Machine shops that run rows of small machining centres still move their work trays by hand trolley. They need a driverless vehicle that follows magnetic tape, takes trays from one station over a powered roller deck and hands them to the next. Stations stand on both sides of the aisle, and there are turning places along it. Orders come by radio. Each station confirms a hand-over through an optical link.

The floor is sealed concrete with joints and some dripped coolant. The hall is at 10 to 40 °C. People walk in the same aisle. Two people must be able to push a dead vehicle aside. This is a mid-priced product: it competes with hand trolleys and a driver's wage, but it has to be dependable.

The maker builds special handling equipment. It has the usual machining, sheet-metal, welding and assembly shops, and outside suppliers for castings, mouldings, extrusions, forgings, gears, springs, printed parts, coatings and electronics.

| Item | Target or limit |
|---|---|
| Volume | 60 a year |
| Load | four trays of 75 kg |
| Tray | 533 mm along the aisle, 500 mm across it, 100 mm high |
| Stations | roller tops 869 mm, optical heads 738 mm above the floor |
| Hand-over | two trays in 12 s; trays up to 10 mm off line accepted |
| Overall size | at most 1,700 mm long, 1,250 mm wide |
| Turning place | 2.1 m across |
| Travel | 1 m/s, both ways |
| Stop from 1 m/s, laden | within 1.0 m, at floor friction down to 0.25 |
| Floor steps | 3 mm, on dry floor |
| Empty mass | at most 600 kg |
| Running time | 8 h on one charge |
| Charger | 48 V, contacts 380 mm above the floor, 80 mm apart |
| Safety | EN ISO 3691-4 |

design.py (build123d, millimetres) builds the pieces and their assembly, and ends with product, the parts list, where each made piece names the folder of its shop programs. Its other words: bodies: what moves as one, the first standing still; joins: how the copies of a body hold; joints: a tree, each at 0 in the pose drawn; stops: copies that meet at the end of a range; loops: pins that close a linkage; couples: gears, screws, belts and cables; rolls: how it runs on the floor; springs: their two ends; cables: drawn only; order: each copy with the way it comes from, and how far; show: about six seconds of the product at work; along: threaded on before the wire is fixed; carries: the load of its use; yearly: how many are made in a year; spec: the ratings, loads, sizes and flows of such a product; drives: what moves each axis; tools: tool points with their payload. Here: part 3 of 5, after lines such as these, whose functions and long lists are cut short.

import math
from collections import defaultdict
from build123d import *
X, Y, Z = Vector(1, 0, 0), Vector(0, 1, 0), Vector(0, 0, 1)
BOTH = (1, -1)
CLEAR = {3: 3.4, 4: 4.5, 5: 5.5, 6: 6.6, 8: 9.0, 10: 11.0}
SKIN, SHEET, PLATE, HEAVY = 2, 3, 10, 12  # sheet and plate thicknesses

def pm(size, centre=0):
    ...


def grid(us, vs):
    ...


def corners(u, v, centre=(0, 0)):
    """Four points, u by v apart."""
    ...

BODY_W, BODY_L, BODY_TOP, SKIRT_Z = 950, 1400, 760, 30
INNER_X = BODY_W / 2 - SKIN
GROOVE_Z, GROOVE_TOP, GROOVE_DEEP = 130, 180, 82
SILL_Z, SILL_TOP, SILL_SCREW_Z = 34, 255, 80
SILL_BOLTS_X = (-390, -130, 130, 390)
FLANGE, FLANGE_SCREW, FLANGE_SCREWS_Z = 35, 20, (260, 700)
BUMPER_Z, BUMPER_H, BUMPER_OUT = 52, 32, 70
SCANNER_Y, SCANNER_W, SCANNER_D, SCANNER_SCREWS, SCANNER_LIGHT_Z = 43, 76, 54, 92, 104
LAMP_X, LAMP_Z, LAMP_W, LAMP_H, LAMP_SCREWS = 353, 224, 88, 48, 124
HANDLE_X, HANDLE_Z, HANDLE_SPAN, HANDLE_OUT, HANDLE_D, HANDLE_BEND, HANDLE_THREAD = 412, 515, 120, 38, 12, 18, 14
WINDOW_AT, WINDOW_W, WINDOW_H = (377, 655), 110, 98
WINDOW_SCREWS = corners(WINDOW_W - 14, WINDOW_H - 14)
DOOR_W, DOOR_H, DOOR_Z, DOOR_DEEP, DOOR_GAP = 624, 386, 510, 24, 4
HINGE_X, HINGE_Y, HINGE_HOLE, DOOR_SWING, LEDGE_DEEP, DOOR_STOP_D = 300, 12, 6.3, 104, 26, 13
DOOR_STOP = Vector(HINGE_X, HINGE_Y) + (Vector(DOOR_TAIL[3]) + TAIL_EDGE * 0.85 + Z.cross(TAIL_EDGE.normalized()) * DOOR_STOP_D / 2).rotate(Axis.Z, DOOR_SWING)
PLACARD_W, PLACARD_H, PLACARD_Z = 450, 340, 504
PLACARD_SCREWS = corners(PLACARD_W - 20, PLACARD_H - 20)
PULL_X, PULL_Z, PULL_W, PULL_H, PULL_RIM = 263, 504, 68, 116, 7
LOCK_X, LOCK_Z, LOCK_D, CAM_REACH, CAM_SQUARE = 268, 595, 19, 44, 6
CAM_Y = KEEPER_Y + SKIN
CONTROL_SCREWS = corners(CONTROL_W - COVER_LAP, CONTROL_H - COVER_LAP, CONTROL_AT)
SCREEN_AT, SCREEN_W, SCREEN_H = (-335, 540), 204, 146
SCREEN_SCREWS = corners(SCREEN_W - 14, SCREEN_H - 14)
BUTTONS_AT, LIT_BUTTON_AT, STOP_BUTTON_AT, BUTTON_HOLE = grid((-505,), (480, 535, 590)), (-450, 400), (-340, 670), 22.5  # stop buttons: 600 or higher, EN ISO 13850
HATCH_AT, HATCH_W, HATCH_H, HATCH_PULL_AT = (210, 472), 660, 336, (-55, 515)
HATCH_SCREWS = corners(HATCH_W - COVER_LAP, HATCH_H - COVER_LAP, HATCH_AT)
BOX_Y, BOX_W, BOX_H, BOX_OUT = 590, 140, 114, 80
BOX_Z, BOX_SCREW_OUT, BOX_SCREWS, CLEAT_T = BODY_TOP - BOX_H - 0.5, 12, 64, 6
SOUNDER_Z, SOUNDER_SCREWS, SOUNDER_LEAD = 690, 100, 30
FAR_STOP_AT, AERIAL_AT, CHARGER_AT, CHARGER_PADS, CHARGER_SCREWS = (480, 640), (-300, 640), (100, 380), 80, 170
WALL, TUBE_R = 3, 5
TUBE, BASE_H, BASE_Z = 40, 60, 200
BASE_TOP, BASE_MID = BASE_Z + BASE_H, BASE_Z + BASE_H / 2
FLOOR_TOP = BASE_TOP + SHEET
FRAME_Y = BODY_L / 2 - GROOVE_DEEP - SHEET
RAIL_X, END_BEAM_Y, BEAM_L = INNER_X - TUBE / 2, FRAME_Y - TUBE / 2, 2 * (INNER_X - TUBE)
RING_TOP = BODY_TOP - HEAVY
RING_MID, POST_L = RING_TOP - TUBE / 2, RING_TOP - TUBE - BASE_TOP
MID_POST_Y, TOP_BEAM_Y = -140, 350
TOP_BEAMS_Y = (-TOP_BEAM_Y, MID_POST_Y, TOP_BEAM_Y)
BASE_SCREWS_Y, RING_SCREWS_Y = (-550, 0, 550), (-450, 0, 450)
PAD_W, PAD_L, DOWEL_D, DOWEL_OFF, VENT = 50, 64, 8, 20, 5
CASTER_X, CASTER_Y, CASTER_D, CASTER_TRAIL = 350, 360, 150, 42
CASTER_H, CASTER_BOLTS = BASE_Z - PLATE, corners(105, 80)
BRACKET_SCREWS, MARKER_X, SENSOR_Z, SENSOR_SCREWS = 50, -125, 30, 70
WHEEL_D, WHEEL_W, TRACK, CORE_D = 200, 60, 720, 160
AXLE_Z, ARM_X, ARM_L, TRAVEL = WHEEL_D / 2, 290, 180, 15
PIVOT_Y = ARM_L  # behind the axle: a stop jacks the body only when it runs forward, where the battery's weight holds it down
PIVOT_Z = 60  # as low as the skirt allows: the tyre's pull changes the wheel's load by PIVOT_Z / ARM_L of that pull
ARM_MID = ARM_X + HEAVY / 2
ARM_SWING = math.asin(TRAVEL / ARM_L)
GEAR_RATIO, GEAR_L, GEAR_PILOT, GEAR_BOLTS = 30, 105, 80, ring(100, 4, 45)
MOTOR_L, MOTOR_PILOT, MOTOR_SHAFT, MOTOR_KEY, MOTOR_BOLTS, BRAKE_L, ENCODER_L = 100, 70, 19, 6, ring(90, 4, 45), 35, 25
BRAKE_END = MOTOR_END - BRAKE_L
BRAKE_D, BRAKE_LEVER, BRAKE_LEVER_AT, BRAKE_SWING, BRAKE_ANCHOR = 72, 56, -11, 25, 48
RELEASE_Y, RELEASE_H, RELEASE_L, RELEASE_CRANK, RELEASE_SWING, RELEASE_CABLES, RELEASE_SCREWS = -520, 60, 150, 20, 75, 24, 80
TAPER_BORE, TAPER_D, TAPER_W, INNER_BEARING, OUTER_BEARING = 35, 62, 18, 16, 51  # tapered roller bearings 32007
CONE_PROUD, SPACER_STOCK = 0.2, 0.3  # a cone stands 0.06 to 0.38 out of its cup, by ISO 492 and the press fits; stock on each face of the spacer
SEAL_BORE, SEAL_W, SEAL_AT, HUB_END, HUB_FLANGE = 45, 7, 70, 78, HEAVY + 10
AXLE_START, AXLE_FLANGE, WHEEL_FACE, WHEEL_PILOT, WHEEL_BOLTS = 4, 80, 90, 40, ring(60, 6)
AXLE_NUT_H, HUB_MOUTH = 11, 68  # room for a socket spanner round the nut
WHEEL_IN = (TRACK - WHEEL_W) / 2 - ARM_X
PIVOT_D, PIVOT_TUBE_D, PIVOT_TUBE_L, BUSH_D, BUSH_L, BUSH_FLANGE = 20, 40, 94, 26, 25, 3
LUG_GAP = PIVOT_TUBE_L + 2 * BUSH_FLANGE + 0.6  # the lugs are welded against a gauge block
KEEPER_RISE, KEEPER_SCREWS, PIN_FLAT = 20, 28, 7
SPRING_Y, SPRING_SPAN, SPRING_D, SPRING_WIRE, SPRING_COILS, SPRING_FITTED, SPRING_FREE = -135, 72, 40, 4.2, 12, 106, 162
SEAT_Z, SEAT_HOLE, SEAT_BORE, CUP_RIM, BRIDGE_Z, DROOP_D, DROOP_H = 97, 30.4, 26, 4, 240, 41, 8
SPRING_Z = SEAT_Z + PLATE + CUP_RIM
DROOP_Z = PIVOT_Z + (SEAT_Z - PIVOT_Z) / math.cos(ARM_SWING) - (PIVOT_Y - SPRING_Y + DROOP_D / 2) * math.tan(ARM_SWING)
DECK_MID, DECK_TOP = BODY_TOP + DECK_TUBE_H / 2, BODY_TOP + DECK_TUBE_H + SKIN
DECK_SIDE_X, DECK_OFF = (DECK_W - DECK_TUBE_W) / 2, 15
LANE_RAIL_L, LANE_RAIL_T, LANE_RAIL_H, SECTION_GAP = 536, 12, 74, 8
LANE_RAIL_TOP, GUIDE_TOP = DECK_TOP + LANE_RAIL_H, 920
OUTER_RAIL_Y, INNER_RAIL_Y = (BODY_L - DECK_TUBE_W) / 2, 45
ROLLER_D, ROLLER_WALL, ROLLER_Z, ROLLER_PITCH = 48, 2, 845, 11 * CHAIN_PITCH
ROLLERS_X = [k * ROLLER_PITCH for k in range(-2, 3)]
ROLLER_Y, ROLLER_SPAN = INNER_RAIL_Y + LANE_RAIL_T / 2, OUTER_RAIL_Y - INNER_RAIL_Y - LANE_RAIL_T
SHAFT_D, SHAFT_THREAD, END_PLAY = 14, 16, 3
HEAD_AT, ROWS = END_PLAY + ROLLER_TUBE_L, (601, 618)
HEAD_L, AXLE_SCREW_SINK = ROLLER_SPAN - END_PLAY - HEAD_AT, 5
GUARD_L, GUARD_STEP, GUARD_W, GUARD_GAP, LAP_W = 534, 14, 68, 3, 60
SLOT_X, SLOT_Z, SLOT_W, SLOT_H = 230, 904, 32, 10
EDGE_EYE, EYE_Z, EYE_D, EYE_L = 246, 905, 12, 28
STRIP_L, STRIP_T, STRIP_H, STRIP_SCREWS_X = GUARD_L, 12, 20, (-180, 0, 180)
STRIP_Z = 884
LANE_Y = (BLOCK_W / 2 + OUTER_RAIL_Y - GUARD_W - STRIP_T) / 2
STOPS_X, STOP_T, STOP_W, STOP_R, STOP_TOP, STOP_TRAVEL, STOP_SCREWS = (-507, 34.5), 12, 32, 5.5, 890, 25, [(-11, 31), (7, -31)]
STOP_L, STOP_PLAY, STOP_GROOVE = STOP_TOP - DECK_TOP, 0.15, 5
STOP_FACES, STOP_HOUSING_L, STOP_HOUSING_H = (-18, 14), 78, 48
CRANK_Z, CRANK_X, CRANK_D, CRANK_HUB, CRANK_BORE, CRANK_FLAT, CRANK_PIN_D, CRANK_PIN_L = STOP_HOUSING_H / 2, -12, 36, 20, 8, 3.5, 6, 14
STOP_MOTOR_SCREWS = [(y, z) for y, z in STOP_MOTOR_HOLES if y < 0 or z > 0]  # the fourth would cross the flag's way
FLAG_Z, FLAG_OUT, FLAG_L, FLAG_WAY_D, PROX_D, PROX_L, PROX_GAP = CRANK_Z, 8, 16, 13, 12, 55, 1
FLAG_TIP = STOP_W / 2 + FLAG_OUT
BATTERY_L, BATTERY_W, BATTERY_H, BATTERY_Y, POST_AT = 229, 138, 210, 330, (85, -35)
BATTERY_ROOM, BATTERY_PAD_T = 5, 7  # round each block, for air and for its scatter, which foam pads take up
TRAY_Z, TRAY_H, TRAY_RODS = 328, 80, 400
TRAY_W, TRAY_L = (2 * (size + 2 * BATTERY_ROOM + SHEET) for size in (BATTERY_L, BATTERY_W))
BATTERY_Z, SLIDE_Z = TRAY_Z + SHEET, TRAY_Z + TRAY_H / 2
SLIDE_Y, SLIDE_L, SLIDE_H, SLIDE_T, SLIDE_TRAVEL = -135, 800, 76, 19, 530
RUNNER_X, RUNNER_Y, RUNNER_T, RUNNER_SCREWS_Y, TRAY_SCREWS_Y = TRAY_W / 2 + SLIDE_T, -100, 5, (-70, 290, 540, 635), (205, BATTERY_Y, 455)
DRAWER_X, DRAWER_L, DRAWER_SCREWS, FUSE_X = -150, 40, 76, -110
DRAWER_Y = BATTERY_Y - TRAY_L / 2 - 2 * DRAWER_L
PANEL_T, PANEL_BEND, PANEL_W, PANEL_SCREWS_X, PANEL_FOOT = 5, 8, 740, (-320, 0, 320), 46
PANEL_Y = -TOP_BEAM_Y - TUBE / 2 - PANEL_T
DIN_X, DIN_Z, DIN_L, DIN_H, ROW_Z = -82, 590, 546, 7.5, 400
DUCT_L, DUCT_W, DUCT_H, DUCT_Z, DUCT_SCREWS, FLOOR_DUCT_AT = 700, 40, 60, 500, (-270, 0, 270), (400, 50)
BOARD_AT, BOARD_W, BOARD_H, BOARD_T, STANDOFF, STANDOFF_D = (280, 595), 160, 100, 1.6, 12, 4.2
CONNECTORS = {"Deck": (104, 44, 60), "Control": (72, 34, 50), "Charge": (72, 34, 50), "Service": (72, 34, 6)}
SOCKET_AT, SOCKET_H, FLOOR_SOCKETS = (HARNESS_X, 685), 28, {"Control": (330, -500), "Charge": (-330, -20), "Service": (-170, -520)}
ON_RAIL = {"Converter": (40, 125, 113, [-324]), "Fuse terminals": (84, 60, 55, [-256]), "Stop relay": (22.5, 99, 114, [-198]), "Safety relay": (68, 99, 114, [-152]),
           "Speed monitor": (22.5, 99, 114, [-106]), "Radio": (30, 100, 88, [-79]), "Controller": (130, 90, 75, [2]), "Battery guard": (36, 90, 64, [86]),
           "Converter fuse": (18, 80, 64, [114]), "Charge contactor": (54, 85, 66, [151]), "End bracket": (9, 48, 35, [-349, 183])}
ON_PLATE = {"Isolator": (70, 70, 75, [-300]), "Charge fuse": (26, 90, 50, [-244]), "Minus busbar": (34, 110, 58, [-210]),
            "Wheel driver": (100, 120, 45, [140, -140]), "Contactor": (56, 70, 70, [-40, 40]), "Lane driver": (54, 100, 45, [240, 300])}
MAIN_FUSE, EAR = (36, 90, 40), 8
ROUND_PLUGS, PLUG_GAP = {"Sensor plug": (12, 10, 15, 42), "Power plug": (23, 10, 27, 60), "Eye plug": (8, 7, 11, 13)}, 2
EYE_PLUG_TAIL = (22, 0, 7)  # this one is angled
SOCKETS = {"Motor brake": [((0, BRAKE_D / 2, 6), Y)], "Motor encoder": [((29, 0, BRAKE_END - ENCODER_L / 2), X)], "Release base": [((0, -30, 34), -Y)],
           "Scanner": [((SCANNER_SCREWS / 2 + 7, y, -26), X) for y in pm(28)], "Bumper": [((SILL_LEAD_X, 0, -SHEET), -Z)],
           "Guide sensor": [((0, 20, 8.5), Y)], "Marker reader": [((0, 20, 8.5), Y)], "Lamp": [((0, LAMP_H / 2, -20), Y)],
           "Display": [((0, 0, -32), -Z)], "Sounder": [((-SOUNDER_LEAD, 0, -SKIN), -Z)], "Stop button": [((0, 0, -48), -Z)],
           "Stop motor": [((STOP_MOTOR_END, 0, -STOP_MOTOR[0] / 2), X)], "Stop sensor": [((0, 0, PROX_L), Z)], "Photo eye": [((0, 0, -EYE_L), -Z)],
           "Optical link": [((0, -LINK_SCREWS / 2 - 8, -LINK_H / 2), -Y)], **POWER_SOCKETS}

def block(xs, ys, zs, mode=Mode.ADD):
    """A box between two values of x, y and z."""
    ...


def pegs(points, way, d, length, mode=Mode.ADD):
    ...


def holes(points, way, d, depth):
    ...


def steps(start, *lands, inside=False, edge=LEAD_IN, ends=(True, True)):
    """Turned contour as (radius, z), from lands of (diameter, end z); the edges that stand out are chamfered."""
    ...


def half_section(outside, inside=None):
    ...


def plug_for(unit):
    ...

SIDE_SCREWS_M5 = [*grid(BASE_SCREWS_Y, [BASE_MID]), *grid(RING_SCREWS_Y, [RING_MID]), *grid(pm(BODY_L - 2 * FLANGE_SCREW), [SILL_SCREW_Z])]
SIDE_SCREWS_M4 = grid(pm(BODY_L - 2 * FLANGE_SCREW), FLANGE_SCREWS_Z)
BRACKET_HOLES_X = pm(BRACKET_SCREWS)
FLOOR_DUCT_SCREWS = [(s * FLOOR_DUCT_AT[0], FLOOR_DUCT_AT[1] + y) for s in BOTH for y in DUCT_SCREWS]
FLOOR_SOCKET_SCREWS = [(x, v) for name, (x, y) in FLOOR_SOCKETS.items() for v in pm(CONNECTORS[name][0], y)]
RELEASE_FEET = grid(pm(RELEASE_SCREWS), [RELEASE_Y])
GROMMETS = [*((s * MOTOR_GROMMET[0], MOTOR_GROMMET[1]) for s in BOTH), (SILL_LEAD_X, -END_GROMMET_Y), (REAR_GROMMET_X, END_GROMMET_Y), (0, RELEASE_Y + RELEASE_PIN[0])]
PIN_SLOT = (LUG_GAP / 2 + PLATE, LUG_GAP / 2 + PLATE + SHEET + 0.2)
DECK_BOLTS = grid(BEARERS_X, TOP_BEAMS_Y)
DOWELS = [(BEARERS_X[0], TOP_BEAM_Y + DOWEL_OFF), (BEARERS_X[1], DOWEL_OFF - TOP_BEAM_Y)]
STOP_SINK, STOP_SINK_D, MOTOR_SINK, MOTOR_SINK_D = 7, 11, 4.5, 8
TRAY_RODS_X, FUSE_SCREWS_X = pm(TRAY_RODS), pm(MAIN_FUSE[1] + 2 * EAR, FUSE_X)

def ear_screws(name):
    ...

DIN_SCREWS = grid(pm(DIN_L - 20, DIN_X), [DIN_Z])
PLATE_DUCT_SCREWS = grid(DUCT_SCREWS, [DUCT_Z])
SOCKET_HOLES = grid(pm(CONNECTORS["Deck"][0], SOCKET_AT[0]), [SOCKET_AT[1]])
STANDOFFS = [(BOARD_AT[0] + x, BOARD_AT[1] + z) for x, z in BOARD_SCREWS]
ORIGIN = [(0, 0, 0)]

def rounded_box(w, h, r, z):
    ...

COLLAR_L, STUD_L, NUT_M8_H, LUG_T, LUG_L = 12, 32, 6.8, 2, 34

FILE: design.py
def make_drawer_half(plug):
    """One half of the battery's connector, which parts as the tray is drawn out. Its mounting face is z = 0."""
    with BuildPart() as half:
        extrude(rounded_box(DRAWER_SCREWS + 16, 36, 4, 0), amount=10)
        extrude(rounded_box(56, 36, 4, 10), amount=DRAWER_L - 10 - 0.5)
        holes([(x, 0, 0) for x in pm(DRAWER_SCREWS)], Z, 5, 10)
        if plug:
            extrude(rounded_box(44, 24, 4, DRAWER_L - 0.5), amount=16)
            chamfer(half.edges().group_by(Axis.Z)[-1], 2)
        else:
            extrude(rounded_box(44.6, 24.6, 4, DRAWER_L), amount=-17, mode=Mode.SUBTRACT)
    return half.part


def make_din_rail():
    with BuildPart() as rail:  # top-hat rail, EN 60715 35 x 7.5
        with BuildSketch(Plane.YZ):
            half = [(13.5, 0), (13.5, DIN_H - 1), (17.5, DIN_H - 1), (17.5, DIN_H), (12.5, DIN_H), (12.5, 1)]
            Polygon(*half, *((-u, v) for u, v in half[::-1]), align=None)
        extrude(amount=DIN_L / 2, both=True)
        holes([(x - DIN_X, 0, 0) for x, _ in DIN_SCREWS], Z, CLEAR[4], 1)
    return rail.part


def make_rail_case(name):
    """A unit that clips on the top-hat rail."""
    w, h, deep, _ = ON_RAIL[name]
    with BuildPart() as case:
        block(pm(w), pm(h), (DIN_H, deep - 14))
        block(pm(w), pm(h - 30), (deep - 14, deep))
        for s in BOTH:
            with BuildSketch(Plane.YZ):
                Polygon(*[(s * u, v) for u, v in ((17.6, DIN_H), (17.6, DIN_H - 1.05), (17, DIN_H - 1.05), (17.6, 3), (19, 3), (19, DIN_H))][::s], align=None)
            extrude(amount=w / 2, both=True)
    return case.part


def make_plate_case(name):
    """A unit that is screwed down by two ears."""
    w, h, deep, *_ = ON_PLATE.get(name, MAIN_FUSE)
    with BuildPart() as case:
        block(pm(w), pm(h + 4 * EAR), (0, 3))
        block(pm(w), pm(h), (3, deep))
        holes([(0, y, 0) for y in pm(h + 2 * EAR)], Z, CLEAR[4], 3)
        if "driver" in name:
            with Locations((0, 0, deep)), GridLocations(9, 0, int(w / 9), 1):
                Box(2.5, h, 12, align=(Align.CENTER, Align.CENTER, Align.MIN))
        elif name == "Isolator":
            pegs([(0, 0, deep)], Z, 50, 8)
            block(pm(12), pm(50), (deep, deep + 26))
    return case.part


def make_duct():
    with BuildPart() as duct:
        block(pm(DUCT_L), pm(DUCT_W), (0, DUCT_H))
        block(pm(DUCT_L), pm(DUCT_W - 3), (2, DUCT_H), Mode.SUBTRACT)
        with Locations((0, 0, DUCT_H)), GridLocations(20, 0, DUCT_L // 20 - 2, 1):
            Box(12, DUCT_W, 2 * (DUCT_H - 6), mode=Mode.SUBTRACT)
        holes([(x, 0, 0) for x in DUCT_SCREWS], Z, CLEAR[4], 2)
    return duct.part


def make_grommet(hole, grip, wall):
    r, lip = hole / 2, hole / 2 + 0.6 * wall
    with BuildPart() as grommet:
        revolve(half_section([(lip, -grip - wall), (lip, -grip), (r, -grip), (r, 0), (lip, 0), (lip, wall)], [(r - wall, -grip - wall), (r - wall, wall)]), Axis.Z)
    return grommet.part


def make_socket(name):
    screws, w, lid = CONNECTORS[name]
    with BuildPart() as socket:
        extrude(rounded_box(screws + 16, w, 4, 0), amount=4)
        extrude(rounded_box(screws - 18, w - 6, 4, 4), amount=SOCKET_H - 4)
        holes([(x, 0, 0) for x in pm(screws)], Z, CLEAR[4], 4)
        if name == "Service":  # its lid, drawn shut
            extrude(rounded_box(screws - 14, w, 5, SOCKET_H), amount=lid)
    return socket.part


def make_plug(name):
    screws, w, h = CONNECTORS[name]
    with BuildPart() as plug:
        extrude(rounded_box(screws - 14, w, 5, SOCKET_H), amount=h)
    return plug.part


def make_round_plug(name):
    thread, socket, d, length = ROUND_PLUGS[name]
    with BuildPart() as plug:
        revolve(half_section([(d / 2, 0), (d / 2, 14), (d / 2 - 1, 14), (d / 2 - 1, 0.7 * length), (d / 4 + 0.5, length)]), Axis.Z)
        holes(ORIGIN, Z, thread, socket - PLUG_GAP)
        holes(ORIGIN, Z, d / 3 + 0.2, length)
    return plug.part


def make_eye_plug():
    """Its lead leaves along x."""
    (thread, socket, d, length), (tail, _, z) = ROUND_PLUGS["Eye plug"], EYE_PLUG_TAIL
    with BuildPart() as plug:
        revolve(half_section(steps(0, (d, length), edge=1, ends=(False, True))), Axis.Z)
        pegs([(0, 0, z)], X, 8, tail)
        holes(ORIGIN, Z, thread, socket - PLUG_GAP)
        holes([(tail, 0, z)], -X, 3.2, tail + 2)
    return plug.part


# ======== Where each copy goes, what it moves with, and the step at which it is fitted
places, bodies, groups = defaultdict(list), defaultdict(list, chassis=[]), []
joins, joints, stops, loops, couples, springs, drives, floor_wheels = [], [], [], [], [], [], [], []
SCREW_NAMES = {"ISO4762": "Cap screw", "ISO7380": "Button screw", "ISO10642": "Countersunk screw", "ISO4017": "Hex bolt", "ISO4026": "Set screw", "ROD": "Threaded rod"}
fasteners, nut_sizes = {}, {}


def spot(point, z=Z, x=None):
    """A piece's origin at the point, with its z and x axes along the given ways."""
    return Plane(point, x_dir=x or (Y if abs(z.X) > 0.5 else X), z_dir=z).location


def plug_places(copy):
    unit, number = copy.split("-")
    return [places[unit][int(number) - 1] * spot(Vector(point) + way * PLUG_GAP, way) for point, way in SOCKETS[unit]]


class Bench:
    """A line of assembly steps. Points and ways are given in its frame."""

    def __init__(self, frame=Location(), body="chassis"):
        self.frame, self.body, self.steps = frame, body, []

    def point(self, p):
        return (self.frame * Pos(Vector(p))).position

    def way(self, v):
        return [round(c, 6) for c in self.point(v) - self.frame.position]

    def place(self, piece, where, body=None):
        places[piece].append(self.frame * where)
        bodies[body or self.body].append(copy := f"{piece}-{len(places[piece])}")
        return copy

    def step(self, copies, way, travel):
        self.steps.append({"put": copies, "from": self.way(way), "travel": travel} if self.steps else {"put": copies})
        return copies

    def put(self, piece, wheres, way=Z, travel=60, body=None):
        return self.step([self.place(piece, w, body) for w in wheres], way, travel)

    def one(self, piece, where, way=Z, travel=60, body=None):
        return self.put(piece, [where], way, travel, body)[0]

    def unit(self, parts, where, way, travel):
        """The parts of one bought unit, each with its body."""
        return self.step([self.place(piece, where, body) for piece, body in parts.items()], way, travel)

    def screws(self, standard, d, length, points, way, body=None, deep=0):
        """way: where the heads look; deep: how far down a hole they sit. All that have no lock nut get thread locker."""
        fasteners[piece := f"{SCREW_NAMES[standard]} M{d}x{length}"] = (standard, d, length)
        return self.put(piece, [spot(p, way) for p in points], way, length + deep + 10, body)

    def rivet_nuts(self, host, d, points, way, grip=WALL):
        nut_sizes[piece := f"Rivet nut M{d} grip {grip}"] = (d, grip)
        join("crimp", [host], self.put(piece, [spot(p, way) for p in points], way, 20))  # the tool folds its sleeve against the wall, all round

    def plug_in(self, copies, body=None):
        """Screws a lead's plug on each socket of the copies."""
        for copy in copies:
            for where in plug_places(copy):
                self.one(plug_for(copy.split("-")[0]), where, where.z_axis.direction, 15, body)

    def in_place(self, piece, where, how):
        self.steps.append({"put": [copy := self.place(piece, where)], "in_place": how})
        return copy

    def fit(self, name, other, way=Z, travel=100, **more):
        """Fits what was built aside on another bench."""
        groups.append({"group": name, "steps": other.steps})
        self.step(["@" + name], way, travel)
        self.steps[-1].update(more)


def join(how, firsts, seconds):
    joins.extend([a, b, how] for a in firsts for b in seconds)


def hinge(name, on, at, axis, **more):
    """A hinge that moves the body of the same name."""
    joints.append({"name": name, "type": "hinge", "on": on, "moves": name, "at": list(Vector(at)), "axis": list(axis), **more})


def slide(name, on, at, axis, **more):
    joints.append({"name": name, "type": "slide", "on": on, "moves": name, "at": list(Vector(at)), "axis": list(axis), **more})


def lay_frame(line):
    """One MIG weldment, drilled in line at the pivots and powder-coated as a whole."""
    rails = [line.one("Base rail", spot((s * RAIL_X, 0, BASE_MID), x=Y * s)) for s in BOTH]
    ends = line.put("End beam", [spot((0, -s * END_BEAM_Y, BASE_MID), x=X * s) for s in BOTH], Z, 80)
    beams_y = (-CASTER_Y, -ARM_L, ARM_L, CASTER_Y)
    beam = dict(zip(beams_y, line.put("Cross beam", [spot((0, y, BASE_MID)) for y in beams_y], Z, 80)))
    join("weld", rails, ends + list(beam.values()))
    for s, rail in zip(BOTH, rails):
        for y in pm(2 * CASTER_Y):
            join("weld", [line.one("Caster pad", spot((s * CASTER_X, y, CASTER_H), x=X * s), -Z)], [rail, beam[y]])
        join("weld", line.put("Pivot lug", [spot((x, PIVOT_Y, PIVOT_Z), X) for x in pm(LUG_GAP + PLATE, s * ARM_MID)], -Z), [beam[PIVOT_Y]])
        join("weld", [line.one("Spring bridge", spot((s * ARM_MID, SPRING_Y, BRIDGE_Z + HEAVY / 2), -Z * s, X * s))], [rail, beam[-ARM_L]])
    floor = line.one("Floor", spot((0, 0, BASE_TOP)))
    join("weld", [floor], ends + list(beam.values()))
    runners = [line.one(piece, spot((s * RUNNER_X, 0, 0))) for s, piece in zip(BOTH, ("Battery runner", "Station runner"))]
    join("weld", [*runners, line.one("Drawer bracket", spot((DRAWER_X, DRAWER_Y, 0)))], [floor])  # all three are tacked against one gauge of the tray
    tops = []
    for s, rail in zip(BOTH, rails):
        posts = line.put("Post", [spot((s * RAIL_X, y, BASE_TOP + POST_L / 2), -Y * s, Z) for y in (-END_BEAM_Y, MID_POST_Y, END_BEAM_Y)])
        tops.append(line.one("Top rail", spot((s * RAIL_X, 0, RING_MID), x=Y * s)))
        join("weld", posts, [rail, tops[-1]])
    ties = dict(zip(TOP_BEAMS_Y, line.put("Top beam", [spot((0, y, RING_MID)) for y in TOP_BEAMS_Y])))
    join("weld", tops, ties.values())
    pad = dict(zip(DECK_BOLTS, line.put("Deck pad", [spot((x, y, RING_TOP)) for x, y in DECK_BOLTS])))
    for (x, y), copy in pad.items():
        join("weld", [copy], [tops[0] if x > 0 else ties[y]])
    for s, rail, top, end in zip(BOTH, rails, tops, ends):
        line.rivet_nuts(rail, 5, [(s * INNER_X, y, BASE_MID) for y in BASE_SCREWS_Y], X * s)
        line.rivet_nuts(top, 5, [(s * INNER_X, y, RING_MID) for y in RING_SCREWS_Y], X * s)
        line.rivet_nuts(end, 6, [(x, -s * FRAME_Y, BASE_MID) for x in SILL_BOLTS_X], -Y * s)
        line.rivet_nuts(end, 6, [(x, -s * END_BEAM_Y, BASE_Z) for x in BRACKET_HOLES_X], -Z)
    line.rivet_nuts(beam[-ARM_L], 6, [(x, -ARM_L, BASE_Z) for x in pm(2 * ARM_MID)], -Z)
    line.rivet_nuts(beam[CASTER_Y], 6, [(x, CASTER_Y, BASE_Z) for x in pm(BRACKET_SCREWS, MARKER_X)], -Z)
    line.rivet_nuts(ties[-TOP_BEAM_Y], 6, [(x, PANEL_Y + PANEL_T, RING_MID) for x in PANEL_SCREWS_X], -Y)
    line.rivet_nuts(floor, 6, [(x, y, FLOOR_TOP) for x, y in grid(PANEL_SCREWS_X, [PANEL_Y + PANEL_FOOT]) + RELEASE_FEET], Z)
    line.rivet_nuts(floor, 4, [(x, y, FLOOR_TOP) for x, y in FLOOR_DUCT_SCREWS + FLOOR_SOCKET_SCREWS], Z)
    for x, y in DOWELS:
        join("press", [line.one("Dowel", spot((x, y, RING_TOP)))], [pad[x, y - DOWEL_OFF]])


def lay_casters(line):
    for k, (x, y) in enumerate(corners(2 * CASTER_X, 2 * CASTER_Y), 1):
        fork, wheel, axle = f"caster {k}", f"caster wheel {k}", (x, y + CASTER_TRAIL, CASTER_D / 2)
        parts = [line.place("Caster plate", spot((x, y, 0))), line.place("Caster fork", spot((x, y, 0)), fork), line.place("Caster wheel", spot(axle, X), wheel)]
        line.step(parts, -Z, 200)
        line.screws("ISO4017", 10, 16, [(x + u, y + v, CASTER_H - 6) for u, v in CASTER_BOLTS], -Z)
        hinge(fork, "chassis", (x, y, CASTER_H - 14), Z)
        hinge(wheel, fork, axle, X)
        floor_wheels.append([wheel, parts[2]])

def lay_drive(line, s, side):
    arm, wheel, rotor, lever, out = f"{side} arm", f"{side} wheel", f"{side} rotor", f"{side} brake", X * s
    on_axle = lambda d, u=0, v=0: (s * (ARM_X + d), u, AXLE_Z + v)
    along = lambda d=0: spot(on_axle(d), out, -Y)
    on_pivot = lambda d, u=0, v=0: (s * (ARM_MID + d), PIVOT_Y + u, PIVOT_Z + v)
    rods = [(x, SPRING_Y) for x in pm(SPRING_SPAN, s * ARM_MID)]
    at_rods = lambda z, way=Z: [spot((x, y, z), way) for x, y in rods]

    hub = Bench(body=arm)
    housing = hub.one("Hub housing", along())
    bearing = lambda d, e: hub.step([hub.place("Wheel bearing cup", along(d)), hub.place("Wheel bearing cone", along(d + e * CONE_PROUD), wheel)], out * e, 40)
    outer = bearing(OUTER_BEARING, 1)
    seal = hub.one("Shaft seal", along(SEAL_AT), out, 20)
    axle = hub.one("Axle", along(), out, 90, wheel)
    hub.one("Bearing spacer", along(), -out, 55, wheel)
    inner = bearing(INNER_BEARING, -1)
    hub.one("Axle nut", along(INNER_BEARING - CONE_PROUD - AXLE_NUT_H), -out, 20, wheel)
    join("press", [housing], [outer[0], inner[0], seal])
    join("press", [axle], [outer[1], inner[1], hub.one("Hub cap", along(WHEEL_FACE + 5.5), out, 20, wheel)])

    unit = Bench(body=arm)
    plate = unit.one("Arm plate", spot((s * ARM_MID + HEAVY / 2, 0, AXLE_Z), -X, -Y))
    tube = unit.one("Pivot tube", spot(on_pivot(0), out), out, 70)
    tail = unit.one("Spring plate", spot((s * ARM_MID, SPRING_Y, SEAT_Z)), -Z)
    join("weld", [plate], [tube, tail])
    join("press", [tube], [unit.one("Pivot bush", spot(on_pivot(e * PIVOT_TUBE_L / 2), out * e), out * e, 35) for e in BOTH])
    unit.fit(f"{side} hub", hub, out, 30)
    _, output, sun = unit.unit({"Gearbox case": arm, "Gearbox output": wheel, "Gearbox input": rotor}, along(), -out, 60)
    unit.screws("ISO4762", 8, 35, [on_axle(HUB_FLANGE, u, v) for u, v in GEAR_BOLTS], out)
    upright = spot(on_axle(BRAKE_END + BRAKE_L / 2), X, Z)
    motor = unit.step([unit.place("Motor stator", along()), unit.place("Motor rotor", along(), rotor), unit.place("Motor encoder", along()),
                       unit.place("Motor brake", upright), unit.place("Brake lever", upright, lever)], -out, 50)
    unit.screws("ISO4762", 6, 20, [on_axle(-GEAR_L - 10, u, v) for u, v in MOTOR_BOLTS], -out, deep=MOTOR_L + BRAKE_L)
    rim = Bench(body=wheel)
    core, tyre = rim.one("Wheel core", along()), rim.in_place("Tyre", along(), "poured")
    join("glue", [core], [tyre])  # a roll coverer casts the tread on the primed core and grinds it true
    unit.fit(f"{side} wheel and tyre", rim, out, 70)
    unit.screws("ISO4762", 8, 20, [on_axle(WHEEL_IN + WHEEL_W, u, v) for u, v in WHEEL_BOLTS], out, wheel)
    unit.put("Spring seat", at_rods(SEAT_Z + PLATE), Z, 50)
    coils = unit.put("Wheel spring", at_rods(SPRING_Z), Z, 50, "chassis")
    unit.put("Spring cup", at_rods(SPRING_Z + SPRING_FITTED + CUP_RIM, -Z), Z, 20, "chassis")

    buffer = line.one("Buffer", spot((s * ARM_MID, -ARM_L, BASE_Z), -Z), -Z, 30)
    line.screws("ISO4017", 12, 200, [(x, y, BRIDGE_Z + HEAVY) for x, y in rods], Z, deep=20)
    line.put("Lock nut M12", at_rods(SPRING_Z + SPRING_FITTED + CUP_RIM), -Z, 200)
    line.fit(f"{side} drive", unit, -Z, 250)
    line.one("Pivot pin", spot(on_pivot(0), out, -Z), out, 140)
    line.one("Pin keeper", spot(on_pivot(PIN_SLOT[0]), out, -Z), Z, 30)
    line.screws("ISO4762", 6, 12, [on_pivot(PIN_SLOT[0] + SHEET, u, KEEPER_RISE) for u in pm(KEEPER_SCREWS)], out)
    collars = line.put("Droop collar", at_rods(DROOP_Z, -Z), -Z, 30)
    line.put("Jam nut M12", at_rods(DROOP_Z - DROOP_H, -Z), -Z, 30)
    line.plug_in([motor[0], *motor[2:4]], arm)

    swing = round(math.degrees(ARM_SWING), 2)
    hinge(arm, "chassis", on_pivot(0), -X, range=[-swing, swing])
    hinge(wheel, arm, on_axle(WHEEL_IN + WHEEL_W / 2), X)
    hinge(rotor, arm, on_axle(-GEAR_L), X)
    hinge(lever, arm, upright.position, X, range=[0, BRAKE_SWING])
    stops.extend([{"joint": arm, "at": -swing, "between": [tail, collars[0]]}, {"joint": arm, "at": swing, "between": [plate, buffer]}])
    springs.extend({"copy": c, "from": ["chassis", [x, y, SPRING_Z + SPRING_FITTED]], "to": [arm, [x, y, SPRING_Z]]} for c, (x, y) in zip(coils, rods))
    couples.append({"follows": rotor, "drive": wheel, "ratio": GEAR_RATIO, "between": [sun, output], "unit": True})
    # 1.6 N m at 3000 rpm through 30:1 at 90 per cent, and twice that at the peak. In the worse direction a tyre passes 1300 N x mu / (1 + mu / 3).
    # The driver ramps at 0.5 m/s2 and holds the torque to 60 N m, which needs mu 0.55 and takes the laden casters over a ridge of 4.
    # The brakes have 1.6 N m too: 1070 N from both wheels, passed from mu 0.48 up; below that the tyres skid, with 920, 710 and 600 N at mu 0.4, 0.3 and 0.25.
    drives.append({"joint": wheel, "by": motor[:2], "rated": 43, "peak": 86, "speed": 600, "brake": True})
    floor_wheels.append([wheel, tyre])
    return lever


def lay_release(line, brakes):
    """A hand lever behind the front door opens both brakes, so that a dead vehicle can be pushed; its switch bars the drives meanwhile."""
    base, lever = line.unit({"Release base": None, "Release lever": "release"}, spot((0, RELEASE_Y, FLOOR_TOP)), Z, 60)
    line.screws("ISO4762", 6, 20, [(x, y, FLOOR_TOP + 4) for x, y in RELEASE_FEET], Z)
    line.plug_in([base])
    hinge("release", "chassis", (0, RELEASE_Y, FLOOR_TOP + RELEASE_H), X, range=[0, RELEASE_SWING], after={"front lock": 90, "front door": DOOR_SWING}, holds_by=[lever, base])
    stops.extend({"joint": "release", "at": at, "between": [lever, base]} for at in (0, RELEASE_SWING))
    couples.extend({"follows": joint, "drive": "release", "ratio": BRAKE_SWING / RELEASE_SWING, "cable": True} for joint in brakes)


def lay_floor_sensor(line, name, piece, frame):
    hanger, under = Bench(frame), Bench(frame)
    hanger.one("Sensor bracket", Location())
    sensor = hanger.one(piece, spot((0, 20 + SHEET, SENSOR_Z + 30), Y, -X), Y, 20)
    hanger.screws("ISO4762", 4, 10, [(x, 20, SENSOR_Z + 30) for x in pm(SENSOR_SCREWS)], -Y)
    line.fit(name, hanger, -Z, 180)
    line.screws("ISO4762", 6, 16, [under.point((x, 0, BASE_Z - SHEET)) for x in BRACKET_HOLES_X], -Z)
    line.plug_in([sensor])


def end_frame(s):
    """The frame of an end face, with y inward; s is 1 at the front."""
    return spot((0, -s * BODY_L / 2, 0), x=X * s)


def lay_sill(line, s, end):
    sill = Bench(end_frame(s))
    step = sill.one("Sill", Location())
    for e in BOTH:
        sill.rivet_nuts(step, 5, [(e * INNER_X, FLANGE_SCREW, SILL_SCREW_Z)], X * e)
    scanner = sill.one("Scanner", spot((0, SCANNER_Y, GROOVE_Z - SHEET)), -Z, 110)
    sill.one("Scanner bezel", spot((0, SCANNER_Y, GROOVE_Z)), Z, 130)
    sill.screws("ISO7380", 4, 12, [(x, SCANNER_Y, GROOVE_Z + SKIN) for x in pm(SCANNER_SCREWS)], Z)
    bumper = sill.one("Bumper", spot((0, 0, BUMPER_Z), -Y), -Y, 20)
    sill.screws("ISO4762", 5, 12, [(x, SHEET, BUMPER_Z) for x in SILL_BOLTS_X], Y)
    line.fit(f"{end} sill", sill, -Y * s)
    line.screws("ISO4762", 6, 16, [sill.point((x, GROOVE_DEEP, BASE_MID)) for x in SILL_BOLTS_X], -Y * s)
    line.plug_in([scanner, bumper])


def lay_electrics(line):
    plate = Bench(spot((0, PANEL_Y, 0)))
    on_face = lambda x, z, out=0: spot((x, -out, z), -Y)
    sheet = plate.one("Electrical plate", Location())
    join("press", [sheet], plate.put("Standoff", [on_face(x, z, -PANEL_T) for x, z in STANDOFFS], Y, 20))
    rail = plate.one("DIN rail", on_face(DIN_X, DIN_Z), -Y)
    plate.screws("ISO4762", 4, 6, [(x, -1, z) for x, z in DIN_SCREWS], -Y)
    plate.one("Duct", on_face(0, DUCT_Z), -Y)
    plate.screws("ISO7380", 4, 8, [(x, -2, z) for x, z in PLATE_DUCT_SCREWS], -Y)
    for name, (*_, xs) in ON_PLATE.items():
        plate.put(name, [on_face(x, ROW_Z) for x in xs], -Y)
        plate.screws("ISO4762", 4, 8, [(x, -3, z) for x, z in ear_screws(name)], -Y)
    for name, (*_, xs) in ON_RAIL.items():
        join("snap", [rail], plate.put(name, [on_face(x, DIN_Z) for x in xs], -Y))
    plate.one("IO board", on_face(*BOARD_AT, STANDOFF - PANEL_T), -Y)
    plate.screws("ISO4762", 3, 6, [(x, PANEL_T - STANDOFF - BOARD_T, z) for x, z in STANDOFFS], -Y)
    plate.unit({"Deck socket": None, "Deck plug": None}, on_face(*SOCKET_AT), -Y, 30)  # the plug comes with the deck's harness and is put in last
    plate.screws("ISO4762", 4, 10, [(x, -4, z) for x, z in SOCKET_HOLES], -Y)
    line.fit("wired plate", plate, -Y, 320)
    line.screws("ISO4762", 6, 20, [(x, PANEL_Y, RING_MID) for x in PANEL_SCREWS_X], -Y)
    line.screws("ISO4762", 6, 20, [(x, PANEL_Y + PANEL_FOOT, FLOOR_TOP + PANEL_T) for x in PANEL_SCREWS_X], Z)
    line.put("Grommet", [spot((x, y, FLOOR_TOP)) for x, y in GROMMETS], Z, 20)
    line.put("Duct", [spot((s * FLOOR_DUCT_AT[0], FLOOR_DUCT_AT[1], FLOOR_TOP), x=Y) for s in BOTH])
    line.screws("ISO7380", 4, 12, [(x, y, FLOOR_TOP + 2) for x, y in FLOOR_DUCT_SCREWS], Z)
    for name, (x, y) in FLOOR_SOCKETS.items():
        if name == "Service":
            line.one("Service socket", spot((x, y, FLOOR_TOP), x=Y), Z, 30)
        else:  # these plugs come with their panels' leads
            line.unit({f"{name} socket": None, f"{name} plug": None}, spot((x, y, FLOOR_TOP), x=Y), Z, 30)
        line.screws("ISO7380", 4, 16, [(x, v, FLOOR_TOP + 4) for v in pm(CONNECTORS[name][0], y)], Z)


BATTERIES = corners(BATTERY_L + 2 * BATTERY_ROOM, BATTERY_W + 2 * BATTERY_ROOM, (0, BATTERY_Y))
BATTERY_TOP, TRAY = BATTERY_Z + BATTERY_H, "battery tray"


def lay_battery(line):
    """The tray draws right out of the rear door on two slides, which latch at both ends; its plug parts as it starts to move."""
    tray, (front, rear), slides = Bench(body=TRAY), pm(TRAY_L, BATTERY_Y), []
    rods = grid(TRAY_RODS_X, [BATTERY_Y])
    pan = tray.one("Battery tray", spot((0, BATTERY_Y, TRAY_Z)))
    tray.rivet_nuts(pan, 6, [(x, y, BATTERY_Z) for x, y in rods], Z)
    for s in BOTH:
        slides.append(tray.unit({"Slide outer": "chassis", "Slide inner": TRAY}, spot((s * RUNNER_X, SLIDE_Y, SLIDE_Z), -X * s, Y), X * s, 20))
        tray.screws("ISO7380", 6, 10, [(s * (TRAY_W / 2 - SHEET), y, SLIDE_Z) for y in TRAY_SCREWS_Y], -X * s)
    tray.one("Battery plug", spot((DRAWER_X, front, SLIDE_Z), -Y), -Y, 20)
    tray.screws("ISO7380", 5, 12, [(x, front + SHEET, SLIDE_Z) for x in pm(DRAWER_SCREWS, DRAWER_X)], Y)
    tray.one("Handle", spot((0, rear, SLIDE_Z), X, Z), Y, 20)
    tray.screws("ISO7380", 6, 10, [(x, rear - SHEET, SLIDE_Z) for x in pm(HANDLE_SPAN)], -Y)
    tray.screws("ROD", 6, 235, [(x, y, BATTERY_Z - 12 + 235) for x, y in rods], Z)
    blocks = []
    for x, y in BATTERIES:
        padded, centre = Bench(body=TRAY), Vector(x, y, BATTERY_Z + 60)
        across, along = X * math.copysign(BATTERY_L / 2, x), Y * math.copysign(BATTERY_W / 2, y - BATTERY_Y)
        blocks.append(padded.one("Battery", spot((x, y, BATTERY_Z), x=X if y < BATTERY_Y else -X)))
        for piece, side in (("Battery pad", across), ("Battery pad", along), ("Battery spacer", -across if across.X * along.Y > 0 else -along)):
            join("glue", blocks[-1:], [padded.one(piece, spot(centre + side, side.normalized()), side.normalized(), 20)])
        tray.fit(f"block {len(blocks)}", padded, Z, 240)
    bar = Bench(body=TRAY)
    bar.rivet_nuts(bar.one("Clamp bar", spot((0, BATTERY_Y, BATTERY_TOP))), 4, [(x, BATTERY_Y, BATTERY_TOP + SHEET) for x in FUSE_SCREWS_X], Z)
    bar.one("Main fuse", spot((FUSE_X, BATTERY_Y, BATTERY_TOP + SHEET), x=Y), Z, 30)
    bar.screws("ISO7380", 4, 16, [(x, BATTERY_Y, BATTERY_TOP + SHEET + 3) for x in FUSE_SCREWS_X], Z)
    tray.fit("clamp bar with fuse", bar, Z, 30)
    tray.put("Lock nut M6", [spot((x, y, BATTERY_TOP + SHEET)) for x, y in rods], Z, 30)
    for copy, place in zip(blocks, places["Battery"]):
        join("press", [copy], tray.put("Post cover", [place * Pos(s * POST_AT[0], POST_AT[1], BATTERY_H) for s in BOTH], Z, 20))
    line.one("Battery socket", spot((DRAWER_X, DRAWER_Y, SLIDE_Z), Y), Y, 30)
    line.screws("ISO4762", 5, 12, [(x, DRAWER_Y - RUNNER_T, SLIDE_Z) for x in pm(DRAWER_SCREWS, DRAWER_X)], -Y)
    line.fit("battery", tray, Y, SLIDE_L + 60)
    for s in BOTH:
        line.screws("ISO7380", 6, 10, [(s * (RUNNER_X + RUNNER_T), y, SLIDE_Z) for y in RUNNER_SCREWS_Y], X * s)
    slide(TRAY, "chassis", (0, BATTERY_Y, SLIDE_Z), Y, range=[0, SLIDE_TRAVEL], after={"rear lock": 90, "rear door": DOOR_SWING}, holds_by=slides[0][::-1])
    stops.extend({"joint": TRAY, "at": at, "between": slides[0][::-1]} for at in (0, SLIDE_TRAVEL))


def lay_panel_parts(bench, piece, points, x, out):
    """22 mm parts, each held by its ring nut; x is the panel's outer face."""
    parts = bench.put(piece, [spot((x, y, z), out) for y, z in points], out, 70)
    bench.put("Panel nut", [spot((x - SKIN * out.X, y, z), -out) for y, z in points], -out, 70)
    return parts


def lay_sides(line):
    face = BODY_W / 2
    aisle = Bench()
    panel = aisle.one("Aisle panel", spot((INNER_X, 0, 0)))
    box_ends = grid(pm(2 * BOX_Y), BOTH)
    join("weld", [panel], aisle.put("Box cleat", [spot((face + BOX_SCREW_OUT, y + e * (BOX_W / 2 - SKIN), BOX_Z + BOX_H / 2), -Y * e) for y, e in box_ends], X, 20))
    aisle.rivet_nuts(panel, 4, [(face, y, z) for y, z in CONTROL_SCREWS + HATCH_SCREWS], X, SKIN)
    sounders = aisle.put("Sounder", [spot((face, s * BOX_Y, SOUNDER_Z), X, Y * s) for s in BOTH], X, 40)
    aisle.screws("ISO7380", 4, 8, [(INNER_X, y, SOUNDER_Z) for s in BOTH for y in pm(SOUNDER_SCREWS, s * BOX_Y)], -X)
    aisle.put("Corner box", [spot((face + BOX_OUT, s * BOX_Y, BOX_Z), x=Y) for s in BOTH], X, 90)
    for y, e in box_ends:
        aisle.screws("ISO7380", 4, 8, [(face + BOX_SCREW_OUT, y + e * BOX_W / 2, z) for z in pm(BOX_SCREWS, BOX_Z + BOX_H / 2)], Y * e)
    station = Bench()
    station.one("Station panel", spot((-INNER_X, 0, 0)))
    far_stop = lay_panel_parts(station, "Stop button", [FAR_STOP_AT], -face, -X)
    near_stop = lay_panel_parts(aisle, "Stop button", [STOP_BUTTON_AT], face, X)
    lay_panel_parts(station, "Aerial", [AERIAL_AT], -face, -X)
    y, z = CHARGER_AT
    station.step([station.place("Charging block", spot((-face, y, z), -X)), *(station.place("Charging pad", spot((-face, v, z), -X)) for v in pm(CHARGER_PADS, y))], -X, 45)
    station.screws("ISO4762", 5, 12, [(-INNER_X, v, z) for v in pm(CHARGER_SCREWS, y)], X)
    for piece, along in (("Nut M8", 0), ("Cable lug", NUT_M8_H), ("Nut M8", NUT_M8_H + LUG_T)):  # each lug is clamped between two nuts, with no plastic in the joint
        station.put(piece, [spot((COLLAR_L + along - face, v, z), X, Z) for v in pm(CHARGER_PADS, y)], X, 30)
    for s, name, bench in ((1, "aisle side", aisle), (-1, "station side", station)):
        line.fit(name, bench, X * s, 80)
        line.screws("ISO7380", 5, 16, [(s * face, y, z) for y, z in SIDE_SCREWS_M5], X * s)
    line.plug_in(sounders + far_stop + near_stop)

    controls = Bench()
    controls.one("Control plate", spot((face, 0, 0)))
    controls.unit({"Screen case": None, "Screen glass": None}, spot((face + SKIN, *SCREEN_AT), X), X, 50)
    controls.screws("ISO7380", 4, 8, [(face, SCREEN_AT[0] + y, SCREEN_AT[1] + z) for y, z in SCREEN_SCREWS], -X)
    for piece, points in (("Push button", BUTTONS_AT[:-1]), ("Key switch", BUTTONS_AT[-1:]), ("Lit button", [LIT_BUTTON_AT])):
        lay_panel_parts(controls, piece, points, face + SKIN, X)
    hatch = Bench()
    join("snap", [hatch.one("Hatch", spot((face, 0, 0)))], [hatch.one("Pull", spot((face + SKIN, *HATCH_PULL_AT), X), X, 30)])
    line.fit("controls", controls, X, 110)
    line.fit("hatch", hatch, X, 40)
    line.screws("ISO7380", 4, 12, [(face + SKIN, y, z) for y, z in CONTROL_SCREWS + HATCH_SCREWS], X)


def lay_end(line, s, end):
    """Both doors hinge on the aisle side, so s mirrors what lies off centre."""
    door, lock, frame = f"{end} door", f"{end} lock", end_frame(s)
    on_face = lambda x, z, y=0: spot((x, y, z), -Y)
    leaf = Bench(frame, door)
    pan = leaf.one(f"{end.title()} door", Location())
    leaf.rivet_nuts(pan, 4, [(x, 0, PLACARD_Z + z) for x, z in PLACARD_SCREWS], -Y, SKIN)
    leaf.one("Placard", spot((0, 0, PLACARD_Z)), -Y, 20)
    leaf.screws("ISO7380", 4, 12, [(x, -SHEET, PLACARD_Z + z) for x, z in PLACARD_SCREWS], -Y)
    join("snap", [pan], [leaf.one("Pull", on_face(-s * PULL_X, PULL_Z), -Y, 30)])
    barrel = leaf.unit({"Lock body": door, "Lock plug": lock}, on_face(-s * LOCK_X, LOCK_Z), -Y, 40)
    leaf.one("Lock ring", spot((-s * LOCK_X, SKIN, LOCK_Z), Y), Y, 40)

    wall = Bench(frame)
    panel = wall.one(f"{end.title()} panel", Location())
    edges = [(e, DOOR_Z + e * DOOR_H / 2) for e in BOTH]
    ledges = wall.put("Door ledge", [spot((0, 0, z + e * DOOR_GAP), Z * e, X * e) for e, z in edges], Y, 30)
    jamb = spot((-s * (DOOR_W / 2 + DOOR_GAP), 0, LOCK_Z), Z * s, X * s)
    keeper, pad = wall.one("Lock keeper", jamb, Y, 30), wall.one("Door pad", jamb, -Y, 40)
    join("weld", [panel], [*ledges, keeper])  # spot welds
    join("glue", [keeper], [pad])
    for e in BOTH:
        wall.rivet_nuts(panel, 4, [(e * INNER_X, FLANGE_SCREW, z) for z in FLANGE_SCREWS_Z], X * e, SKIN)
    wired = wall.put("Lamp", [on_face(x, LAMP_Z) for x in pm(2 * LAMP_X)], Y, 40)
    wall.screws("ISO7380", 4, 8, [(u, 0, LAMP_Z) for x in pm(2 * LAMP_X) for u in pm(LAMP_SCREWS, x)], -Y)
    if end == "front":
        wall.put("Handle", [spot((x, 0, HANDLE_Z)) for x in pm(2 * HANDLE_X)], -Y, 20)
        wall.put("Handle plate", [spot((x, SKIN, HANDLE_Z)) for x in pm(2 * HANDLE_X)], Y, 20)
        wall.screws("ISO4762", 6, 16, [(x, SKIN + SHEET, z) for x, z in corners(2 * HANDLE_X, HANDLE_SPAN, (0, HANDLE_Z))], Y)
        studs = [(WINDOW_AT[0] + x, WINDOW_AT[1] + z) for x, z in WINDOW_SCREWS]  # the window's screws also carry the display
        wall.one("Window", spot((WINDOW_AT[0], 0, WINDOW_AT[1])), -Y, 20)
        wall.screws("ISO7380", 4, 16, [(x, -SHEET, z) for x, z in studs], -Y)
        wired = [*wired, wall.one("Display", on_face(*WINDOW_AT), Y, 40)]
        wall.put("Nut M4", [spot((x, SKIN + SHEET, z), Y) for x, z in studs], Y, 40)
    pivot, stop_screws = wall.point((s * HINGE_X, HINGE_Y, DOOR_Z)), []
    wall.fit(f"{end} door leaf", leaf, -Y, 130, turn={"at": list(pivot), "axis": list(Z * s), "angle": 90})
    wall.put("Hinge washer", [spot((s * HINGE_X, HINGE_Y, z), Z * e) for e, z in edges], Y, 30)
    for e, z in edges:
        wall.one("Hinge screw", spot((s * HINGE_X, HINGE_Y, z), Z * e), Z * e, 20, door)
        wall.one("Lock nut M5", spot((s * HINGE_X, HINGE_Y, z - e * SKIN), -Z * e), -Z * e, 15, door)
        stop_screws += wall.screws("ISO4762", 8, 12, [(s * DOOR_STOP.X, DOOR_STOP.Y, z + e * DOOR_GAP)], -Z * e)
        wall.one("Lock nut M8", spot((s * DOOR_STOP.X, DOOR_STOP.Y, z + e * (DOOR_GAP + SKIN)), Z * e), Z * e, 15)
    cam = wall.one("Lock cam", spot((-s * LOCK_X, CAM_Y, LOCK_Z), Y, -X * s), Y, 15, lock)
    wall.screws("ISO7380", 4, 8, [(-s * LOCK_X, CAM_Y + SHEET, LOCK_Z)], Y, lock)
    line.fit(f"{end} wall", wall, -Y * s, 100)
    for e in BOTH:
        line.screws("ISO7380", 4, 12, [(e * BODY_W / 2, y, z) for y, z in SIDE_SCREWS_M4 if s * y < 0], X * e)
    line.plug_in(wired)
    hinge(door, "chassis", pivot, Z * s, range=[0, DOOR_SWING], after={lock: 90}, holds_by=[cam, keeper])
    hinge(lock, door, wall.point((-s * LOCK_X, 0, LOCK_Z)), Y, range=[0, 90], holds_by=barrel[::-1])
    stops.extend([{"joint": door, "at": 0, "between": [pan, pad]}, {"joint": door, "at": DOOR_SWING, "between": [pan, stop_screws[0]]}])


def chain_loops(centre, s):
    """The middles of a section's four loops, from the deck's middle outward; they alternate between the two rows of teeth."""
    return [(centre + math.copysign(1, centre - DECK_OFF) * (x + ROLLER_PITCH / 2), s * (ROLLER_Y + ROWS[1 - k % 2])) for k, x in enumerate(ROLLERS_X[:-1])]


def lay_section(name, centre, s):
    """Five rollers between two rails. Returns the bench, and the joint and head of the roller that the drive chain turns."""
    section, outward = Bench(), 1 if centre > DECK_OFF else -1
    xs = [centre + outward * x for x in ROLLERS_X]
    sunk = LANE_RAIL_T / 2 - AXLE_SCREW_SINK
    section.one("Lane rail", spot((centre, s * INNER_RAIL_Y, DECK_TOP), x=X * s))
    rollers = []
    for k, x in enumerate(xs, 1):
        joint = f"{name} roller {k}"
        parts = [section.place(piece, spot((x, s * (ROLLER_Y + along), ROLLER_Z), Y * s), body)
                 for piece, along, body in (("Roller tube", END_PLAY, joint), ("Sprocket head", HEAD_AT, joint), ("Roller shaft", 0, "chassis"))]
        rollers.append((joint, section.step(parts, Z, 80)[1]))
        hinge(joint, "chassis", (x, s * LANE_Y, ROLLER_Z), Y)
    section.screws("ISO7380", 8, 20, [(x, s * (INNER_RAIL_Y - sunk), ROLLER_Z) for x in xs], -Y * s)
    for (x, y), (driver, a), (follower, b) in zip(chain_loops(centre, s), rollers, rollers[1:]):
        loop = section.in_place("Chain loop", spot((x, y, ROLLER_Z), Y), "threaded")
        couples.append({"follows": follower, "drive": driver, "ratio": 1, "between": [b, a], "belt": loop})
    section.one("Lane rail", spot((centre, s * OUTER_RAIL_Y, DECK_TOP), x=-X * s), Y * s, 20)
    section.screws("ISO7380", 8, 20, [(x, s * (OUTER_RAIL_Y + sunk), ROLLER_Z) for x in xs], Y * s)
    return section, rollers[0]


def lay_guard(deck, name, centre, s):
    """Its photo-eyes are plugged in while it is held over the lane; their slack then lies on the shelf."""
    guard, outward = Bench(spot((centre, s * OUTER_RAIL_Y, 0), x=-X * s)), 1 if centre > DECK_OFF else -1
    hood = guard.one("Chain guard", spot((0, 0, LANE_RAIL_TOP)))
    join("weld", [hood], [guard.one("Guard end", spot((-s * outward * (GUARD_L / 2 - SKIN), 0, LANE_RAIL_TOP)), -Z, 120)])
    if outward > 0:
        join("weld", [hood], [guard.one("Guard lap", spot((s * (centre - DECK_OFF), 0, LANE_RAIL_TOP)), -Z, 120)])
    guard.rivet_nuts(hood, 4, [(x, GUARD_W, STRIP_Z) for x in STRIP_SCREWS_X], Y, SKIN)
    eyes = [0] if outward > 0 else [0, s * EDGE_EYE]  # a tray's presence, and the gap to the station
    guard.put("Photo eye", [spot((x, GUARD_W, EYE_Z), Y) for x in eyes], Y, 45)
    guard.put("Eye nut", [spot((x, GUARD_W - SKIN, EYE_Z), -Y) for x in eyes], -Y, 36)
    guard.put("Eye plug", [spot((x, GUARD_W - EYE_L - PLUG_GAP, EYE_Z), -Y, X * (-s if x else s)) for x in eyes], -Y, 6)
    guard.one("Guide strip", spot((0, GUARD_W, STRIP_Z), Y), Y, 20)
    guard.screws("ISO10642", 4, 25, [(x, GUARD_W + STRIP_T - 0.12, STRIP_Z) for x in STRIP_SCREWS_X], Y)
    join("snap", [hood], guard.put("Slot plug", [spot((x, GUARD_STEP, SLOT_Z), -Y) for x in pm(2 * SLOT_X)], -Y, 15))
    deck.fit(name + " guard", guard, Z, 110)
    deck.screws("ISO7380", 4, 12, [(centre + x, s * OUTER_RAIL_Y, LANE_RAIL_TOP + 2 * SKIN) for x in ROLLERS_X], Z)


def lay_stop(deck, name, x, y):
    """Half a turn of its crank lowers or raises the pin. A stop is built on the bench, and goes in and out from above by two screws and two plugs."""
    crank, pin, (back, front) = f"{name} crank", f"{name} pin", STOP_FACES
    on_shaft = lambda along, u=0, v=0: (x + along, y + u, DECK_TOP + CRANK_Z + v)
    crank_pin = on_shaft(STOP_GROOVE - STOP_T / 2 - 0.5, 0, STOP_TRAVEL / 2)
    drive, slider, stop = Bench(body=crank), Bench(body=pin), Bench()
    motor = drive.unit({"Stop motor": "chassis", "Stop motor shaft": crank}, spot(on_shaft(back), X), X, 0)
    disc = drive.one("Stop crank", spot(on_shaft(CRANK_X), X), X, 20)
    drive.screws("ISO4026", 4, 6, [on_shaft(CRANK_X, 0, -CRANK_FLAT - 6)], -Z)
    join("press", [disc], [drive.one("Crank pin", spot(crank_pin, -X), X, 20)])
    at_flag = lambda out: (x, y + out, DECK_TOP + FLAG_Z)
    join("press", [slider.one("Stop pin", spot((x, y, DECK_TOP)))], [slider.one("Pin flag", spot(at_flag(FLAG_TIP), -Y), Y, 20)])
    stop.one("Stop housing", spot((x, y, DECK_TOP)))
    stop.fit(name + " pin and flag", slider, -Z, STOP_L + 10)
    stop.fit(name + " drive", drive, -X, 30)
    stop.screws("ISO4762", 4, 35, [on_shaft(front - MOTOR_SINK, u, v) for u, v in STOP_MOTOR_SCREWS], X)
    # The sensor gives "up" while the flag faces it: down to about 5 under the top, and never from 10 under it, where the pin is still 11 over the rollers
    sensor = stop.one("Stop sensor", spot(at_flag(FLAG_TIP + PROX_GAP), Y), Y, 30)
    stop.one("Sensor nut", spot(at_flag(STOP_HOUSING_L / 2), Y, Z), Y, PROX_L + 10)
    deck.fit(name + " unit", stop, Z, 70)
    deck.screws("ISO4762", 6, 55, [(x + u, y + v, DECK_TOP + STOP_HOUSING_H - STOP_SINK) for u, v in STOP_SCREWS], Z)
    deck.plug_in([motor[0], sensor])
    hinge(crank, "chassis", on_shaft(CRANK_X), X)
    slide(pin, "chassis", (x, y, DECK_TOP + CRANK_Z), Z, range=[-STOP_TRAVEL, 0])
    loops.append({"between": [pin, crank], "at": list(crank_pin), "axis": list(X), "type": "slot", "along": list(Y)})
    # 3.5 N m pulls the pin with 280 N at the least; a tray driven against it with 220 N drags with 160 N.
    # To spare the pin, the lane backs off 5 first. The controller counts the motor's Hall pulses from the sensor's edge to each dead centre, where the pin stays without power.
    drives.append({"joint": crank, "by": motor, "rated": 3.5, "peak": 7, "speed": 192})
